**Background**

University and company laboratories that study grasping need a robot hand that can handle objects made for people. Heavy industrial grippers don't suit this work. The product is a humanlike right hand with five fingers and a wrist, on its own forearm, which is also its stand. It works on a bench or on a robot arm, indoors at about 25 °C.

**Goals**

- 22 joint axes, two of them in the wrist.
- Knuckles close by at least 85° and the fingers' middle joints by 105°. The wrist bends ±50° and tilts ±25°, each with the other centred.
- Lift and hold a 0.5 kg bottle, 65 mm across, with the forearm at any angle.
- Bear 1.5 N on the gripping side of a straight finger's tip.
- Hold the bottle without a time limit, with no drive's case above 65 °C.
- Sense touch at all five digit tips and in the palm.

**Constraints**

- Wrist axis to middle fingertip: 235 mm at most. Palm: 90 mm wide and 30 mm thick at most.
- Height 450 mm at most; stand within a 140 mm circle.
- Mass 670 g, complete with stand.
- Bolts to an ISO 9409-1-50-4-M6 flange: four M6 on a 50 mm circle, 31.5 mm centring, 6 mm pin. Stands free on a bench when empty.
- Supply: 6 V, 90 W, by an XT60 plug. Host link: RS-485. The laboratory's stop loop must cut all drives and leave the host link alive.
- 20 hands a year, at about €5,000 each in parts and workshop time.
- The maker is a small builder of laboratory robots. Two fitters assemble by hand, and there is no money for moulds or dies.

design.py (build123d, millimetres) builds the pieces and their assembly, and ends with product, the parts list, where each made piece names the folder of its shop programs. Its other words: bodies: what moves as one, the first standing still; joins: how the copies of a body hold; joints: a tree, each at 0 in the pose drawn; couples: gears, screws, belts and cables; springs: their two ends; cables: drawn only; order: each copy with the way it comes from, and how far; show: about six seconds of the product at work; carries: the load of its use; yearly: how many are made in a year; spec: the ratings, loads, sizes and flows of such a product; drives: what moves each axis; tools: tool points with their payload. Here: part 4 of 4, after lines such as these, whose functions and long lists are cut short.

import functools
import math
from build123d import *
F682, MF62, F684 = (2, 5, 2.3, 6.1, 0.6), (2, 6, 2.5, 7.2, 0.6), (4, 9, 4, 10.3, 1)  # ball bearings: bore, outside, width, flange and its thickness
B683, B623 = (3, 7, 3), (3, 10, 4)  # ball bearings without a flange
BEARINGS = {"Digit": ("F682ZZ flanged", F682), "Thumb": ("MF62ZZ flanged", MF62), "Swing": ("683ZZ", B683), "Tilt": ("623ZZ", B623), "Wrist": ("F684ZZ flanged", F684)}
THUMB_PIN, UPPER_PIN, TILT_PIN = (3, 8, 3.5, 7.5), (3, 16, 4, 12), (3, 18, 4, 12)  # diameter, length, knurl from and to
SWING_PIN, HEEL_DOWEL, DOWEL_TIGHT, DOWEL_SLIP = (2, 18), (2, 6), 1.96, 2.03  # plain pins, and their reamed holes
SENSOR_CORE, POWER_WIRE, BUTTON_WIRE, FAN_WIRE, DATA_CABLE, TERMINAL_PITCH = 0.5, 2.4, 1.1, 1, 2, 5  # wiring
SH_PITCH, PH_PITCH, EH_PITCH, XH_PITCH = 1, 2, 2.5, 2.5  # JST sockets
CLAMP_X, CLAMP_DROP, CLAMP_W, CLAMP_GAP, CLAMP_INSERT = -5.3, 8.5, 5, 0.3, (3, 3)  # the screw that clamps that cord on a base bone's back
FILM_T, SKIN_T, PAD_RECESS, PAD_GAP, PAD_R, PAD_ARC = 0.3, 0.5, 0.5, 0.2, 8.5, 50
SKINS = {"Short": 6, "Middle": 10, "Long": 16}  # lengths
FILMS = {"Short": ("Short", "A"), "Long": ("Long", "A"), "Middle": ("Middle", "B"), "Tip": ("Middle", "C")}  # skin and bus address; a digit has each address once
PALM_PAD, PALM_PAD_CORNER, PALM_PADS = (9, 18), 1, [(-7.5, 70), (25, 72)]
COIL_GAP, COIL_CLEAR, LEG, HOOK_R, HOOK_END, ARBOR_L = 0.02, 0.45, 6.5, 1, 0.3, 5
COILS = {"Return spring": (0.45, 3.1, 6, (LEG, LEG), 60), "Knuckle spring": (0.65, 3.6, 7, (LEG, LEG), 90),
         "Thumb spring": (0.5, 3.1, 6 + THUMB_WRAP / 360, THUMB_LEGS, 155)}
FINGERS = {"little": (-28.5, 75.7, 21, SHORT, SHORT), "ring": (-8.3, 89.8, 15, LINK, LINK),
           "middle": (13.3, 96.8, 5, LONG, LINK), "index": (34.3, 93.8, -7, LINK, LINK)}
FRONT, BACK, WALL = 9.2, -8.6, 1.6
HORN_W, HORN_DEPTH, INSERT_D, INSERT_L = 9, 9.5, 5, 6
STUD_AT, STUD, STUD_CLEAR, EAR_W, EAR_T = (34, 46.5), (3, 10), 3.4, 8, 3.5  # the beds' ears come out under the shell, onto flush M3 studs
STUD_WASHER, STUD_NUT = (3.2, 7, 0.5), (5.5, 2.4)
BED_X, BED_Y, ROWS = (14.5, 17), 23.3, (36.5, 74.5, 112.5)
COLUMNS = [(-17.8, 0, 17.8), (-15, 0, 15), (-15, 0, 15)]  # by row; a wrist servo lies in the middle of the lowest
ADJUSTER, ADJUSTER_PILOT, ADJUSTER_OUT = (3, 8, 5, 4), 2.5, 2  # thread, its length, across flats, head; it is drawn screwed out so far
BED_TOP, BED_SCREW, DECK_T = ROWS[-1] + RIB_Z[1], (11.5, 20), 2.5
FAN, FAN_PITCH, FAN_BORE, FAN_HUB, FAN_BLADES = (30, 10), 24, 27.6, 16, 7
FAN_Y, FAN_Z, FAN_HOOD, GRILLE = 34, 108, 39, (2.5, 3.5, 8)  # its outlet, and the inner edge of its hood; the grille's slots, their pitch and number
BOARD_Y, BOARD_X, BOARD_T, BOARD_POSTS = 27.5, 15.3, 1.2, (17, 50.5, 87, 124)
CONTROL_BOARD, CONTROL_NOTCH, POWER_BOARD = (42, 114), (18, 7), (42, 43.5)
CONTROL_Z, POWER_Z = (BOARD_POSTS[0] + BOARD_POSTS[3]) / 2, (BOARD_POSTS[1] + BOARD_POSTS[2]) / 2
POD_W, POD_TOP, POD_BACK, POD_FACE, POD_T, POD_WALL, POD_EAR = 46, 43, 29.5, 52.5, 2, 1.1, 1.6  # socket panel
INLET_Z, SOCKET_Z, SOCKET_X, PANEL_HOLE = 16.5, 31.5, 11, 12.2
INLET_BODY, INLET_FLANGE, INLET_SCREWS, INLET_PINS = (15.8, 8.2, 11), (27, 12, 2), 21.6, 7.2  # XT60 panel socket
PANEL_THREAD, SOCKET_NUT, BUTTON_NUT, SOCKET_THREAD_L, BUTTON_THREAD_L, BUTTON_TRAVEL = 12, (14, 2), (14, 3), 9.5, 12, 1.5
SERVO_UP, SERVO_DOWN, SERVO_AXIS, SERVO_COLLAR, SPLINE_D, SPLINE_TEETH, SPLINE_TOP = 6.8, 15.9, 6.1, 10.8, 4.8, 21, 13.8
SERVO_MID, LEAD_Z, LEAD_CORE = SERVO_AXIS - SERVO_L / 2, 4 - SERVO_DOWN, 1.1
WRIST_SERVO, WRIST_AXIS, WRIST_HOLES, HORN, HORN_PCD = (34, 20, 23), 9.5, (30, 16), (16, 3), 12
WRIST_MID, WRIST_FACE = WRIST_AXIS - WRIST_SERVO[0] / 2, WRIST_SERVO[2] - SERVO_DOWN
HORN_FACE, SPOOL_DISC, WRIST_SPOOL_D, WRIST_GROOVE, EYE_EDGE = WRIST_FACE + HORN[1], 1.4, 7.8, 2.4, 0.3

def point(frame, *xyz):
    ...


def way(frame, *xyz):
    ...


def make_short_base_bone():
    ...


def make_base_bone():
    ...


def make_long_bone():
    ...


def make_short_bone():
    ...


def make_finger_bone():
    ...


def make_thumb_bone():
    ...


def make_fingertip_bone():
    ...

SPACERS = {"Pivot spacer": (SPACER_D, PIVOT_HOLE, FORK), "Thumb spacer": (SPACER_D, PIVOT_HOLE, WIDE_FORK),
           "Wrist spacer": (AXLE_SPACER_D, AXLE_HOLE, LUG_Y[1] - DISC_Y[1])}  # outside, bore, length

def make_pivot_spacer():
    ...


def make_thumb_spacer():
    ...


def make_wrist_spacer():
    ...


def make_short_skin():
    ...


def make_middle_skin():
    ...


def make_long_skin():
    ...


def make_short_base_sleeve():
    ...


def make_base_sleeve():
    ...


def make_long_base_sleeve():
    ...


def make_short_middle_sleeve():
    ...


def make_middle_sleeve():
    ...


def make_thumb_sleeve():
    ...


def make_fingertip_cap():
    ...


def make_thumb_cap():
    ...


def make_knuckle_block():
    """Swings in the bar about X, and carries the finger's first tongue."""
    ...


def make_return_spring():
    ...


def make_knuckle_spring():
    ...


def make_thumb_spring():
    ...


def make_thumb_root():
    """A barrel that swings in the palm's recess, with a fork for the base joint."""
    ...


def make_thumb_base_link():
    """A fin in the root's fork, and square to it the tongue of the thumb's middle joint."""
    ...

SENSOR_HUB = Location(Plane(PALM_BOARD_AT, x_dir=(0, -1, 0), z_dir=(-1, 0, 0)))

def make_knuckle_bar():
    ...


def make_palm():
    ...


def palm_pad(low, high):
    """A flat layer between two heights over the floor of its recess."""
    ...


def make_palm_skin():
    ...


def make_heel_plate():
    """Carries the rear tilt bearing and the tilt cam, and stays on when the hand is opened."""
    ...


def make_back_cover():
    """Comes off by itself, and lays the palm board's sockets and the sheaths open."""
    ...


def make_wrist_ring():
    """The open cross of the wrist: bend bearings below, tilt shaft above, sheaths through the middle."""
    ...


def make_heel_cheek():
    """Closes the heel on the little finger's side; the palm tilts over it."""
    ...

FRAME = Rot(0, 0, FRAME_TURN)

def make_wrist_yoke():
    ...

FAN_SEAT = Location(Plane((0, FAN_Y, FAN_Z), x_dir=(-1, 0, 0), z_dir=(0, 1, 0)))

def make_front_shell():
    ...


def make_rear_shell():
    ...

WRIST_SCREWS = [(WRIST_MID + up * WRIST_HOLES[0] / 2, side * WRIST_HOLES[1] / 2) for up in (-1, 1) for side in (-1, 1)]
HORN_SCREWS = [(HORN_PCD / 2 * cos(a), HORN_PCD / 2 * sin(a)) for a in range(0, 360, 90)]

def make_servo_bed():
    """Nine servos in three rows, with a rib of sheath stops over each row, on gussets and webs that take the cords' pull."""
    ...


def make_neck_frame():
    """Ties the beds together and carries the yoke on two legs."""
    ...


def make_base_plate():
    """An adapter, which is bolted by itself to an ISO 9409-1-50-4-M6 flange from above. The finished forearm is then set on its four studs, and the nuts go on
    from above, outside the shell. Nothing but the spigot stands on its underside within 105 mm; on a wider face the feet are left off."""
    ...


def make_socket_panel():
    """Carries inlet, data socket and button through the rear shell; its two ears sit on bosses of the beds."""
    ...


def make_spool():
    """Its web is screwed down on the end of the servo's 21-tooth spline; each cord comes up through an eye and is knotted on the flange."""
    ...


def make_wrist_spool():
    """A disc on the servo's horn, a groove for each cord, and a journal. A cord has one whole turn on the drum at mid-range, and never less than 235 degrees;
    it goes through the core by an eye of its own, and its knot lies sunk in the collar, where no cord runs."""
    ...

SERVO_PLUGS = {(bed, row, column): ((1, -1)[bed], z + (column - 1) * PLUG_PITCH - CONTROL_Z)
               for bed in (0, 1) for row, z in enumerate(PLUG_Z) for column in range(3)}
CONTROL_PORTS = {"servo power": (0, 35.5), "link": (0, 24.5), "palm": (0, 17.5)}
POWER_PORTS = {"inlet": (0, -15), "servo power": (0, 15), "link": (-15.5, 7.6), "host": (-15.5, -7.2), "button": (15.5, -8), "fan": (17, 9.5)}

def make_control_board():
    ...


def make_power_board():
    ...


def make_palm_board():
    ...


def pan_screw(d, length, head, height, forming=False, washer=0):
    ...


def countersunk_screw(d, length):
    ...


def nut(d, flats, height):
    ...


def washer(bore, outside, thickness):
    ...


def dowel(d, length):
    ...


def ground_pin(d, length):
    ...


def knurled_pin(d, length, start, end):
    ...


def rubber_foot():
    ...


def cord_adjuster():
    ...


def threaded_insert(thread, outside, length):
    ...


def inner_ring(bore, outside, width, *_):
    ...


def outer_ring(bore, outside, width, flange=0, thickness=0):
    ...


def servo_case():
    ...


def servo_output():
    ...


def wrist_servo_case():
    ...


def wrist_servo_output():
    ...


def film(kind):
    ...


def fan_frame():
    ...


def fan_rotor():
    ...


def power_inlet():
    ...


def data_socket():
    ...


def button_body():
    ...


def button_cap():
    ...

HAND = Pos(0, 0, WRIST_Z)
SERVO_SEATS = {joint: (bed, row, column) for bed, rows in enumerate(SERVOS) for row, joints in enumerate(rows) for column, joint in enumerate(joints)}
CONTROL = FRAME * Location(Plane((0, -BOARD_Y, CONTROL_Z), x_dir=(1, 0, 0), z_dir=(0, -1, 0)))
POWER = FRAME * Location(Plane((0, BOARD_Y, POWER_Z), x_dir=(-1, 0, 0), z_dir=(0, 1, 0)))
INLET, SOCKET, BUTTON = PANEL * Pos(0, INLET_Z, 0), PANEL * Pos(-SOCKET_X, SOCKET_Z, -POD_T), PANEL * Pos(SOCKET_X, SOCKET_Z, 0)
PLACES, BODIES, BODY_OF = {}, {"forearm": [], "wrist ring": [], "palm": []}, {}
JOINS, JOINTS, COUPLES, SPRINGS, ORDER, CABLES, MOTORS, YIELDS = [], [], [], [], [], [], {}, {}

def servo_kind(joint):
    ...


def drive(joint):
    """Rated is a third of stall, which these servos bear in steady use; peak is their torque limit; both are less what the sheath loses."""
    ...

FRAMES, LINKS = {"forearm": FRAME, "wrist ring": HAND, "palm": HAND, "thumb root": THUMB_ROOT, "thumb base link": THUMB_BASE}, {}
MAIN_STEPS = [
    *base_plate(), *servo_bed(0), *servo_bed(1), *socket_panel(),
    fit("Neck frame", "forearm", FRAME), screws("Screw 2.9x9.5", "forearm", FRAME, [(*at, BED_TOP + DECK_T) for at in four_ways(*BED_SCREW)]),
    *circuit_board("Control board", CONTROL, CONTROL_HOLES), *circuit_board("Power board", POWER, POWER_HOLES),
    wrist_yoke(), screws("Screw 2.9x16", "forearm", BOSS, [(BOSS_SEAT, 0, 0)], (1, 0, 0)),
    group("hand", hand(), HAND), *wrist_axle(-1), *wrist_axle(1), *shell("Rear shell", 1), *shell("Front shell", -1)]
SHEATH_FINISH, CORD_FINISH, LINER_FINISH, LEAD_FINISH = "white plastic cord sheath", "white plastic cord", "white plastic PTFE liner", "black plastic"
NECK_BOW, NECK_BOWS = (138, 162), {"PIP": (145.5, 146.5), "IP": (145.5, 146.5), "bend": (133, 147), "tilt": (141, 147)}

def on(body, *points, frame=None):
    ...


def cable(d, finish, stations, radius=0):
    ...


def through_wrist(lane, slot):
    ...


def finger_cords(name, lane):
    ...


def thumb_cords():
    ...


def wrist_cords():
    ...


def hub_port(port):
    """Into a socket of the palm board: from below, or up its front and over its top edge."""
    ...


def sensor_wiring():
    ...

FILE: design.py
def power_wiring():
    edge, behind, mouth = CONTROL_BOARD[0] / 2, -BED_Y - 1.3, -BOARD_Y - BOARD_T - 2.4
    for joint, (bed, row, column) in SERVO_SEATS.items():
        side, plug = SERVO_PLUGS[bed, row, column]
        x, y, plug_z = side * (BED_X[1] + LEAD_Z), side * COLUMNS[row][column], CONTROL_Z + plug
        z, tallest = [ROWS[row] + (WRIST_AXIS if wrist else SERVO_AXIS) for wrist in (servo_kind(joint) == "Wrist", row == 0)]
        level, drop_x = tallest + 3.6 + 1.3 * (1 + y / COLUMNS[row][-1]), x + side * (5.6 - 3.4 * column)
        pitch, ground = (EH_PITCH, 1) if servo_kind(joint) == "Wrist" else (PH_PITCH, -1)  # an EH socket has its pin 1 at the other end
        for core, colour in ((ground, "brown"), (0, "red"), (-ground, "orange")):  # ground, supply, data
            flat, pin_z = core * LEAD_CORE, plug_z + side * core * pitch
            out = [(x, y + flat, z - 1), (x + flat, y, level), (x + flat, behind, level), (drop_x + flat, behind, pin_z)]
            round_edge = [(side * (edge + 3.6), behind, pin_z), (side * (edge + 3.6), mouth, pin_z), (side * (edge - 1), mouth, pin_z)]
            cable(LEAD_CORE, f"{colour} plastic", on("forearm", *out, *round_edge))
    wire_y, over = BOARD_Y + BOARD_T + 4, BED_TOP - 1.8
    inlet_z, out_z, in_z = POWER_Z + POWER_PORTS["inlet"][1], POWER_Z + POWER_PORTS["servo power"][1], CONTROL_Z + CONTROL_PORTS["servo power"][1]
    for side, colour in ((1, "red"), (-1, "black")):
        x, cup = side * TERMINAL_PITCH / 2, (side * INLET_PINS / 2, POD_FACE - INLET_BODY[2] - 3, INLET_Z)
        cable(POWER_WIRE, f"{colour} silicone", on("forearm", cup, *[(x, wire_y, z) for z in (INLET_Z + 1, INLET_Z + 14, inlet_z - 2)]))
        cable(POWER_WIRE, f"{colour} silicone", on("forearm", (x, wire_y, out_z + 2), (x, wire_y - 1, out_z + 8), (x, BOARD_Y - 1, FAN_Z), (x, BOARD_Y - 1, over),
                                                   (x, -wire_y, over), (x, -wire_y, in_z + 2)))
    plug = lambda board, port, *heights: on("forearm", *[(*port, BOARD_T + height) for height in heights], frame=board)
    for x, colour in ((-2.5, "red"), (2.5, "black")):
        start = on("forearm", (x, 0, -21), (x, 4, -22.5), frame=BUTTON) + on("forearm", (-SOCKET_X - x, wire_y + 4, POD_TOP + 2))
        cable(BUTTON_WIRE, f"{colour} plastic", start + plug(POWER, (POWER_PORTS["button"][0], POWER_PORTS["button"][1] + x * 0.4), 11, 5))
    start = on("forearm", (0, 0, -10), (0, 0, -15), frame=SOCKET) + on("forearm", (SOCKET_X, wire_y + 4, POD_TOP + 2))
    cable(DATA_CABLE, "grey plastic", start + plug(POWER, POWER_PORTS["host"], 11, 5))
    for x, colour in ((-0.5, "red"), (0.5, "black")):  # long enough to lay the rear shell aside
        start = on("forearm", (x, 1 - FAN_HUB / 2, 0.5), (x, -FAN[0] / 2 - 0.5, 0.5), (x, -FAN[0] / 2 - 4, 5.5), frame=FRAME * FAN_SEAT)
        slack = on("forearm", (-x, wire_y + 9, POWER_Z - 12), (-10 - x, wire_y + 8, POWER_Z - 12))
        cable(FAN_WIRE, f"{colour} plastic", start + slack + plug(POWER, (POWER_PORTS["fan"][0], POWER_PORTS["fan"][1] - x * XH_PITCH), 10, 5))
    across = on("forearm", (19, wire_y + 1, out_z + 9), (7, BOARD_Y - 1, FAN_Z), (7, BOARD_Y - 1, over - 2.6), (0, 10, over - 2.6),
                (0, -BOARD_Y, over - 2.6), (8, -wire_y - 3, in_z + 8))
    cable(DATA_CABLE, "grey plastic", plug(POWER, POWER_PORTS["link"], 5, 10.5) + across + plug(CONTROL, CONTROL_PORTS["link"], 11, 5))
    rise = on("forearm", (-8, -wire_y - 4, in_z - 8), (-8, -wire_y - 1, over), (-11, -BOARD_Y, BED_TOP + 9), (-11, -12, NECK_BOW[0] + 4), (0, 4, NECK_BOW[1] - 8))
    to_palm = rise + through_wrist(5, 3) + on("palm", (-3.5, 5, 22), (-6, -9, 34))
    moved = lambda stations, by: [(body, at + by) for body, at in stations]
    cores = {"black": (-1, -1, 1), "red": (-1, 1, -1), "blue": (1, -1, -1), "white": (1, 1, 1)}  # ground, 3.3 V, data and clock: pins 1 to 4 at both ends
    for pin, (colour, corner) in enumerate(cores.items()):
        aside = pin - (len(cores) - 1) / 2
        start = moved(plug(CONTROL, CONTROL_PORTS["palm"], 5, 11), way(CONTROL, 1, 0, 0) * aside * PH_PITCH)
        end = moved(hub_port("wrist"), way(SENSOR_HUB, 1, 0, 0) * aside * SH_PITCH)
        cable(SENSOR_CORE, f"{colour} plastic", start + moved(to_palm, Vector(corner) * SENSOR_CORE / 2) + end)


for lane, name in enumerate(FINGERS):
    finger_cords(name, lane)
thumb_cords()
wrist_cords()
sensor_wiring()
power_wiring()


def copies(piece, shape):
    return [place * shape for place in PLACES[piece]]


if __name__ == "__main__":
    assembly = Compound(children=[
        *copies("Base plate", make_base_plate()),  # Base plate
        *copies("Servo bed", make_servo_bed()),  # Servo bed
        *copies("Neck frame", make_neck_frame()),  # Neck frame
        *copies("Socket panel", make_socket_panel()),  # Socket panel
        *copies("Front shell", make_front_shell()),  # Front shell
        *copies("Rear shell", make_rear_shell()),  # Rear shell
        *copies("Wrist yoke", make_wrist_yoke()),  # Wrist yoke
        *copies("Wrist ring", make_wrist_ring()),  # Wrist ring
        *copies("Heel cheek", make_heel_cheek()),  # Heel cheek
        *copies("Palm", make_palm()),  # Palm
        *copies("Heel plate", make_heel_plate()),  # Heel plate
        *copies("Back cover", make_back_cover()),  # Back cover
        *copies("Knuckle bar", make_knuckle_bar()),  # Knuckle bar
        *copies("Knuckle block", make_knuckle_block()),  # Knuckle block
        *copies("Short base bone", make_short_base_bone()),  # Short base bone
        *copies("Base bone", make_base_bone()),  # Base bone
        *copies("Short bone", make_short_bone()),  # Short bone
        *copies("Finger bone", make_finger_bone()),  # Finger bone
        *copies("Long bone", make_long_bone()),  # Long bone
        *copies("Thumb bone", make_thumb_bone()),  # Thumb bone
        *copies("Fingertip bone", make_fingertip_bone()),  # Fingertip bone
        *copies("Short base sleeve", make_short_base_sleeve()),  # Short base sleeve
        *copies("Base sleeve", make_base_sleeve()),  # Base sleeve
        *copies("Long base sleeve", make_long_base_sleeve()),  # Long base sleeve
        *copies("Short middle sleeve", make_short_middle_sleeve()),  # Short middle sleeve
        *copies("Middle sleeve", make_middle_sleeve()),  # Middle sleeve
        *copies("Thumb sleeve", make_thumb_sleeve()),  # Thumb sleeve
        *copies("Fingertip cap", make_fingertip_cap()),  # Fingertip cap
        *copies("Thumb cap", make_thumb_cap()),  # Thumb cap
        *copies("Short skin", make_short_skin()),  # Short skin
        *copies("Middle skin", make_middle_skin()),  # Middle skin
        *copies("Long skin", make_long_skin()),  # Long skin
        *copies("Palm skin", make_palm_skin()),  # Palm skin
        *copies("Pivot spacer", make_pivot_spacer()),  # Pivot spacer
        *copies("Thumb spacer", make_thumb_spacer()),  # Thumb spacer
        *copies("Wrist spacer", make_wrist_spacer()),  # Wrist spacer
        *copies("Thumb root", make_thumb_root()),  # Thumb root
        *copies("Thumb base link", make_thumb_base_link()),  # Thumb base link
        *copies("Return spring", make_return_spring()),  # Return spring
        *copies("Knuckle spring", make_knuckle_spring()),  # Knuckle spring
        *copies("Thumb spring", make_thumb_spring()),  # Thumb spring
        *copies("Spool", make_spool()),  # Spool
        *copies("Wrist spool", make_wrist_spool()),  # Wrist spool
        *copies("Control board", make_control_board()),  # Control board
        *copies("Power board", make_power_board()),  # Power board
        *copies("Palm board", make_palm_board()),  # Palm board
        *copies("Digit bearing inner ring", inner_ring(*F682)),  # Digit bearing inner ring
        *copies("Digit bearing outer ring", outer_ring(*F682)),  # Digit bearing outer ring
        *copies("Thumb bearing inner ring", inner_ring(*MF62)),  # Thumb bearing inner ring
        *copies("Thumb bearing outer ring", outer_ring(*MF62)),  # Thumb bearing outer ring
        *copies("Swing bearing inner ring", inner_ring(*B683)),  # Swing bearing inner ring
        *copies("Swing bearing outer ring", outer_ring(*B683)),  # Swing bearing outer ring
        *copies("Tilt bearing inner ring", inner_ring(*B623)),  # Tilt bearing inner ring
        *copies("Tilt bearing outer ring", outer_ring(*B623)),  # Tilt bearing outer ring
        *copies("Wrist bearing inner ring", inner_ring(*F684)),  # Wrist bearing inner ring
        *copies("Wrist bearing outer ring", outer_ring(*F684)),  # Wrist bearing outer ring
        *copies("Digit servo", servo_case()),  # Digit servo
        *copies("Digit servo output", servo_output()),  # Digit servo output
        *copies("Light servo", servo_case()),  # Light servo
        *copies("Light servo output", servo_output()),  # Light servo output
        *copies("Wrist servo", wrist_servo_case()),  # Wrist servo
        *copies("Wrist servo output", wrist_servo_output()),  # Wrist servo output
        *copies("Short film", film("Short")),  # Short film
        *copies("Long film", film("Long")),  # Long film
        *copies("Middle film", film("Middle")),  # Middle film
        *copies("Tip film", film("Tip")),  # Tip film
        *copies("Palm film", palm_pad(0, FILM_T)),  # Palm film
        *copies("Rubber foot", rubber_foot()),  # Rubber foot
        *copies("Fan", fan_frame()),  # Fan
        *copies("Fan rotor", fan_rotor()),  # Fan rotor
        *copies("Power inlet", power_inlet()),  # Power inlet
        *copies("Data socket", data_socket()),  # Data socket
        *copies("Socket nut", nut(PANEL_THREAD, *SOCKET_NUT)),  # Socket nut
        *copies("Button", button_body()),  # Button
        *copies("Button cap", button_cap()),  # Button cap
        *copies("Button nut", nut(PANEL_THREAD, *BUTTON_NUT)),  # Button nut
        *copies("Spool screw, thread lock", pan_screw(2, 4, 4, 1.6, washer=6)),  # Spool screw, thread lock
        *copies("Cord clamp screw, thread lock", pan_screw(2, 3, 4, 1.6, washer=CLAMP_W)),  # Cord clamp screw, thread lock
        *copies("Clamp insert", threaded_insert(2, *CLAMP_INSERT)),  # Clamp insert
        *copies("Cord adjuster", cord_adjuster()),  # Cord adjuster
        *copies("Pivot screw", pan_screw(2, 10, 4, 1.6)),  # Pivot screw
        *copies("Thumb screw", pan_screw(2, 12, 4, 1.6)),  # Thumb screw
        *copies("Thumb joint screw", pan_screw(2, 14, 4, 1.6)),  # Thumb joint screw
        *copies("Horn screw, thread lock", pan_screw(2, 4, 4, 1.6)),  # Horn screw, thread lock
        *copies("Case screw, thread lock", pan_screw(2, 6, 4, 1.6)),  # Case screw, thread lock
        *copies("Base stud", dowel(*STUD)),  # Base stud
        *copies("Base washer", washer(*STUD_WASHER)),  # Base washer
        *copies("Base nut, thread lock", nut(STUD[0], *STUD_NUT)),  # Base nut, thread lock
        *copies("Pivot nut, thread lock", nut(2, 4, 1.6)),  # Pivot nut, thread lock
        *copies("Knuckle nut, thread lock", nut(2, 4, ARBOR_L)),  # Knuckle nut, thread lock
        *copies("Wrist screw", pan_screw(4, 12, 8, 3.1)),  # Wrist screw
        *copies("Wrist nut, thread lock", nut(4, 7, 3.2)),  # Wrist nut, thread lock
        *copies("Cheek screw, thread lock", countersunk_screw(4, 8)),  # Cheek screw, thread lock
        *copies("Cheek insert", threaded_insert(4, INSERT_D, INSERT_L)),  # Cheek insert
        *copies("Swing pin", ground_pin(*SWING_PIN)),  # Swing pin
        *copies("Heel dowel", dowel(*HEEL_DOWEL)),  # Heel dowel
        *copies("Upper thumb pin", knurled_pin(*UPPER_PIN)),  # Upper thumb pin
        *copies("Thumb pin", knurled_pin(*THUMB_PIN)),  # Thumb pin
        *copies("Tilt pin", knurled_pin(*TILT_PIN)),  # Tilt pin
        *copies("Screw 2x6", pan_screw(2, 6, 3.8, 1.66, forming=True)),  # Screw 2x6
        *copies("Screw 2x8", pan_screw(2, 8, 3.8, 1.66, forming=True)),  # Screw 2x8
        *copies("Screw 2.9x9.5", pan_screw(2.9, 9.5, 5.5, 2.41, forming=True)),  # Screw 2.9x9.5
        *copies("Screw 2.9x16", pan_screw(2.9, 16, 5.5, 2.41, forming=True)),  # Screw 2.9x16
        *copies("Black screw 2.9x9.5", pan_screw(2.9, 9.5, 5.5, 2.41, forming=True)),  # Black screw 2.9x9.5
    ])


def made(folder, finish, material="PA12", **more):
    return {"folder": folder, "material": material, "finish": finish, **more}


def unit(name, finish, material, grams=None, *threads):
    """A bought part that no standard names; a thread is (male, diameter, pitch, from z, to z), and its x and y if it is off the axis."""
    listed = [{"male": male, "d": d, "pitch": pitch, "from": [*(at or (0, 0)), start], "to": [*(at or (0, 0)), end]} for male, d, pitch, start, end, *at in threads]
    return {"bought": name, "finish": finish, "material": material, **({"grams": grams} if grams else {}), **({"threads": listed} if listed else {})}


BLACK, GREY, GLOSS = "#1b1d22 plastic", "#8e96a3 plastic", "#0e1118 paint"
SERVO_NAMES = {"Digit": "micro serial bus servo 21 g, 6 V, 0.59 N m, 1.3 A, alloy case, steel gears, ball bearings, multi-turn magnetic encoder, current limit",
               "Light": "micro serial bus servo 13 g, 6 V, 0.22 N m, 1 A, metal gears, potentiometer, 300 degrees, torque limit",
               "Wrist": "serial bus servo 20 x 34 x 26, 23 g, 6 V, 1.1 N m, 2.15 A, metal gears, multi-turn magnetic encoder, current limit"}
FILM = "touch and temperature sensor film with I2C read-out, 3.3 V"
PUSH_BUTTON, DATA_SOCKET = "panel push button 12 mm, latching, flush, 2 A", "GX aviation connector, 12 mm panel socket, 5 pins, 125 V, 3 A"
FAN_NAME = "axial fan 30 x 30 x 10, 5 V, 7 m3/h"
SPLINE_THREAD = (False, 2, 0.4, SPLINE_TOP, SPLINE_TOP - 4)


def grip(mcp, pip, spread=0):
    swing = {name: spread * 0.5 * (fan - 5) for name, (_, _, fan, *_) in FINGERS.items()}
    return {f"{name} {joint}": angle for name in FINGERS for joint, angle in (("swing", swing[name]), ("MCP", mcp), ("PIP", pip))}


def thumb_pose(*angles):
    return dict(zip(("thumb swing", "thumb CMC", "thumb MCP", "thumb IP"), angles))


product = {
    "name": "Five-finger tendon-driven robot hand with forearm",
    "yearly": 20,
    "pieces": {
        **{piece: made(piece.lower().replace(" ", "_"), GREY) for piece in (
            "Short base bone", "Base bone", "Long bone", "Short bone", "Finger bone", "Thumb bone", "Fingertip bone", "Knuckle block", "Knuckle bar",
            "Servo bed", "Neck frame")},
        **{piece: made(piece.lower().replace(" ", "_"), BLACK) for piece in (
            "Short base sleeve", "Base sleeve", "Long base sleeve", "Short middle sleeve", "Middle sleeve", "Thumb sleeve", "Fingertip cap", "Thumb cap",
            "Thumb root", "Thumb base link", "Palm", "Heel plate", "Back cover", "Wrist ring", "Heel cheek", "Wrist yoke", "Socket panel")},
        "Front shell": made("front_shell", GLOSS),
        "Rear shell": made("rear_shell", GLOSS),
        "Base plate": made("base_plate", "black anodised aluminium", "aluminium 6061-T6"),
        **{piece: made(piece.lower().replace(" ", "_"), "aluminium", "aluminium 6061-T6") for piece in ("Spool", "Wrist spool")},
        **{piece: made(piece.lower().replace(" ", "_"), "stainless steel", "stainless steel 303") for piece in SPACERS},
        **{f"{kind} skin": made(f"{kind.lower()}_skin", "#1b1d22 rubber", "rubber NBR") for kind in (*SKINS, "Palm")},
        **{piece: made(piece.lower().replace(" ", "_"), "steel", "spring steel", flexible=True) for piece in COILS},
        **{f"{name} board": made(f"{name.lower()}_board", "green plastic", "FR4") for name in ("Control", "Power", "Palm")},
        **{f"{kind} bearing {ring} ring": unit(f"ball bearing {code} {size[0]} x {size[1]} x {size[2]}", "steel", "bearing steel 100Cr6")
           for kind, (code, size) in BEARINGS.items() for ring in ("inner", "outer")},
        "Digit servo": unit(SERVO_NAMES["Digit"], "black anodised aluminium", "aluminium", 19.9),
        "Digit servo output": unit(SERVO_NAMES["Digit"], "steel", "steel", 0.7, SPLINE_THREAD),
        "Light servo": unit(SERVO_NAMES["Light"], "black plastic", "PA6", 12.5),
        "Light servo output": unit(SERVO_NAMES["Light"], "brass", "brass", 0.7, SPLINE_THREAD),
        "Wrist servo": unit(SERVO_NAMES["Wrist"], "black plastic", "PA6-GF30", 22, *[(False, 2, 0.4, WRIST_FACE, WRIST_FACE - 5.5, *at) for at in WRIST_SCREWS]),
        "Wrist servo output": unit(SERVO_NAMES["Wrist"], "black plastic", "PA6-GF30", 1, *[(False, 2, 0.4, HORN_FACE, WRIST_FACE + 0.1, *at) for at in HORN_SCREWS]),
        "Spool screw, thread lock": unit("flanged pan head screw M2 x 4", "steel", "steel", None, (True, 2, 0.4, 0, -4)),
        "Cord clamp screw, thread lock": unit("flanged pan head screw M2 x 3", "steel", "steel", None, (True, 2, 0.4, 0, -3)),
        "Knuckle nut, thread lock": unit(f"hexagon standoff M2 x {ARBOR_L}, female-female, 4 across flats, brass", "nickel", "brass", None, (False, 2, 0.4, 0, ARBOR_L)),
        "Swing pin": unit(f"ground dowel pin {SWING_PIN[0]} g6 x {SWING_PIN[1]}", "steel", "steel"),
        "Cord adjuster": unit("hollow cable adjuster M3 x 8", "aluminium", "aluminium", None, (True, 3, -0.5, 0, -ADJUSTER[1])),  # tight in the thread that it forms
        **{piece: unit(f"knurled dowel pin {d} g6 x {length}", "steel", "steel")
           for piece, (d, length, *_) in (("Thumb pin", THUMB_PIN), ("Upper thumb pin", UPPER_PIN), ("Tilt pin", TILT_PIN))},
        **{f"{kind} film": unit(f"{FILM}, {SKINS[skin]} long, solder tabs at both ends, address {address}", LEAD_FINISH, "PET") for kind, (skin, address) in FILMS.items()},
        "Palm film": unit(f"{FILM}, {PALM_PAD[0]} x {PALM_PAD[1]}, flat tail, address A", LEAD_FINISH, "PET"),
        "Fan": unit(FAN_NAME, "black plastic", "PBT-GF30", 5.2),
        "Fan rotor": unit(FAN_NAME, "dark grey plastic", "PBT-GF30", 3.6),
        "Power inlet": unit("XT60 panel power socket, 60 V, 30 A", "yellow plastic", "PA6", 4.5),
        "Data socket": unit(DATA_SOCKET, "nickel", "zinc", 6.2, (True, PANEL_THREAD, 1, 0, SOCKET_THREAD_L)),
        "Socket nut": unit("panel nut M12 x 1", "nickel", "brass", 1, (False, PANEL_THREAD, 1, 0, SOCKET_NUT[1])),
        "Button": unit(PUSH_BUTTON, "stainless steel", "stainless steel", 5, (True, PANEL_THREAD, 0.75, 0, -BUTTON_THREAD_L)),
        "Button cap": unit(PUSH_BUTTON, "stainless steel", "stainless steel", 0.8),
        "Button nut": unit("panel nut M12 x 0.75", "nickel", "brass", 1.1, (False, PANEL_THREAD, 0.75, 0, BUTTON_NUT[1])),
        "Cheek screw, thread lock": {"bought": "ISO10642 M4x8", "finish": "stainless steel"},

        "Black screw 2.9x9.5": {"bought": "TAPPING 2.9x9.5", "finish": "blackened steel"},
        **{f"Screw {size}": {"bought": f"TAPPING {size}"} for size in ("2x6", "2x8", "2.9x9.5", "2.9x16")},
        **{piece: {"bought": standard} for piece, standard in (
            ("Pivot screw", "ISO7045 M2x10"), ("Pivot nut, thread lock", "ISO4032 M2"), ("Wrist screw", "ISO7045 M4x12"),
            ("Wrist nut, thread lock", "ISO4032 M4"), ("Cheek insert", "INSERT M4x6"), ("Thumb screw", "ISO7045 M2x12"), ("Horn screw, thread lock", "ISO7045 M2x4"),
            ("Case screw, thread lock", "ISO7045 M2x6"), ("Base stud", "STUD M3x10"), ("Base washer", "ISO7089 M3"), ("Base nut, thread lock", "ISO4032 M3"),
            ("Clamp insert", "INSERT M2x3"), ("Thumb joint screw", "ISO7045 M2x14"), ("Heel dowel", "ISO2338 2x6"), ("Rubber foot", "FOOT 10x5"))},
    },
    "bodies": BODIES,
    "joins": JOINS,
    "joints": sorted(JOINTS, key=lambda joint: list(BODIES).index(joint["on"])),
    "couples": COUPLES,
    "springs": SPRINGS,
    "drives": [drive(joint) for joint in MOTORS],
    # Empty, the hand stands free on its rubber feet; for work with a payload the base plate is bolted down, and the forearm fixed on it by four nuts.
    "tools": [{"on": "Palm-1", "at": list(point(HAND, FRONT, 0, 65)), "payload_kg": 0.5}],
    "carries": [{"on": ["Palm-1"], "newtons": 5}],
    # Rails: 6 V, 15 A from a current-limited outside supply at the XT60 inlet, through the power board's 15 A fuse.
    #   Servo rail: 6 V, 11.8 A with all 18 servos at their limit and 7.9 A at their rating, switched by the power board's MOSFET. The button, the outside
    #   stop loop (data socket, pins 1 and 2) and the controller's enable are in series in its gate line, so any one of them cuts all drives, and a
    #   controller that is dead or in reset does too. Two 1.5 mm2 wires take it to the control board.
    #   Logic rail: 6 V, 0.1 A, ahead of the switch, by a 0.5 A fuse and the link cable alone; a regulator on the control board makes 3.3 V of it.
    #   Sensor rail: 3.3 V, 40 mA, from a second regulator that holds a short to 0.2 A; the controller watches it and can switch it off.
    #   Fan: 5 V, 0.2 A, from the servo rail by a 0.5 A fuse, a diode and a keyed plug on the power board.
    # 18 bus servos, each with its own driver, angle sensor, torque limit and heat cut-out; they start with their torque off. Each three-core lead ends in a
    #   keyed plug on the control board, behind a resettable fuse of its own; three half-duplex lines bring angle, load and temperature back.
    # Zeros: a spool's angle is read absolutely, and no stroke takes a whole turn, so the zeros are stored and none is sought at a start. They are set after
    #   stringing, and again on command as cords bed in: with the hand empty and the digit's other joints open, each single-cord joint is closed alone onto
    #   its hard stop, where the load jumps from under a fifth of stall, for spring and friction, to the limit of a half. The stops lie at 97 degrees for a
    #   knuckle, 124 for a middle joint, and 86.5, 94 and 109 for the thumb's base, middle and end joint. Swings and wrist are set against a gauge once.
    # 14 sensor films: a digit's are chained by one four-core lead, and each of the palm's has a flat tail. Each ends in its own socket on the palm board,
    #   whose I2C switch gives it a channel; four cores go from there through the wrist to the control board.
    # Host: RS-485 from the data socket (pins 3 to 5) by way of the power board and the link cable. There are no brakes.
    "cables": CABLES,
    "order": ORDER + MAIN_STEPS,  # cables have no steps: sheaths and sensor leads go in before the back cover, cords and servo leads before the shells
    "show": [
        {"move": {"wrist tilt": 22, "wrist bend": -20, **grip(-5, 0, 1), **thumb_pose(-20, -25, 0, 0)}, "seconds": 0.9},
        {"move": {"wrist tilt": -22, **grip(0, 0, -0.8)}, "seconds": 0.9},
        {"move": {"wrist tilt": 0, "wrist bend": 0, **grip(10, 10), "index MCP": 92, "index PIP": 25, **thumb_pose(51, -12, 2, -14)}, "seconds": 1.2},
        {"move": {**grip(10, 10), **thumb_pose(20, -30, 10, 10)}, "seconds": 0.6},
        {"move": {"wrist bend": -25, **grip(62, 75, -0.3), **thumb_pose(30, -40, 30, 45)}, "seconds": 1},
        {"move": {"wrist bend": 40}, "seconds": 0.9},
        {"move": {"wrist bend": 0, **grip(0, 0), **thumb_pose(0, 0, 0, 0)}, "seconds": 1},
    ],
    "spec": {"grams": 670, "volts": 6, "watts": 90, "mates": [["Base plate-1", "PCD 50"]],
             "loads": [{"on": "Fingertip cap-3", "newtons": 1.5, "way": [-1, 0, 0], "at": list(point(FRAMES["middle tip"], 4, 0, 22))}]},
}
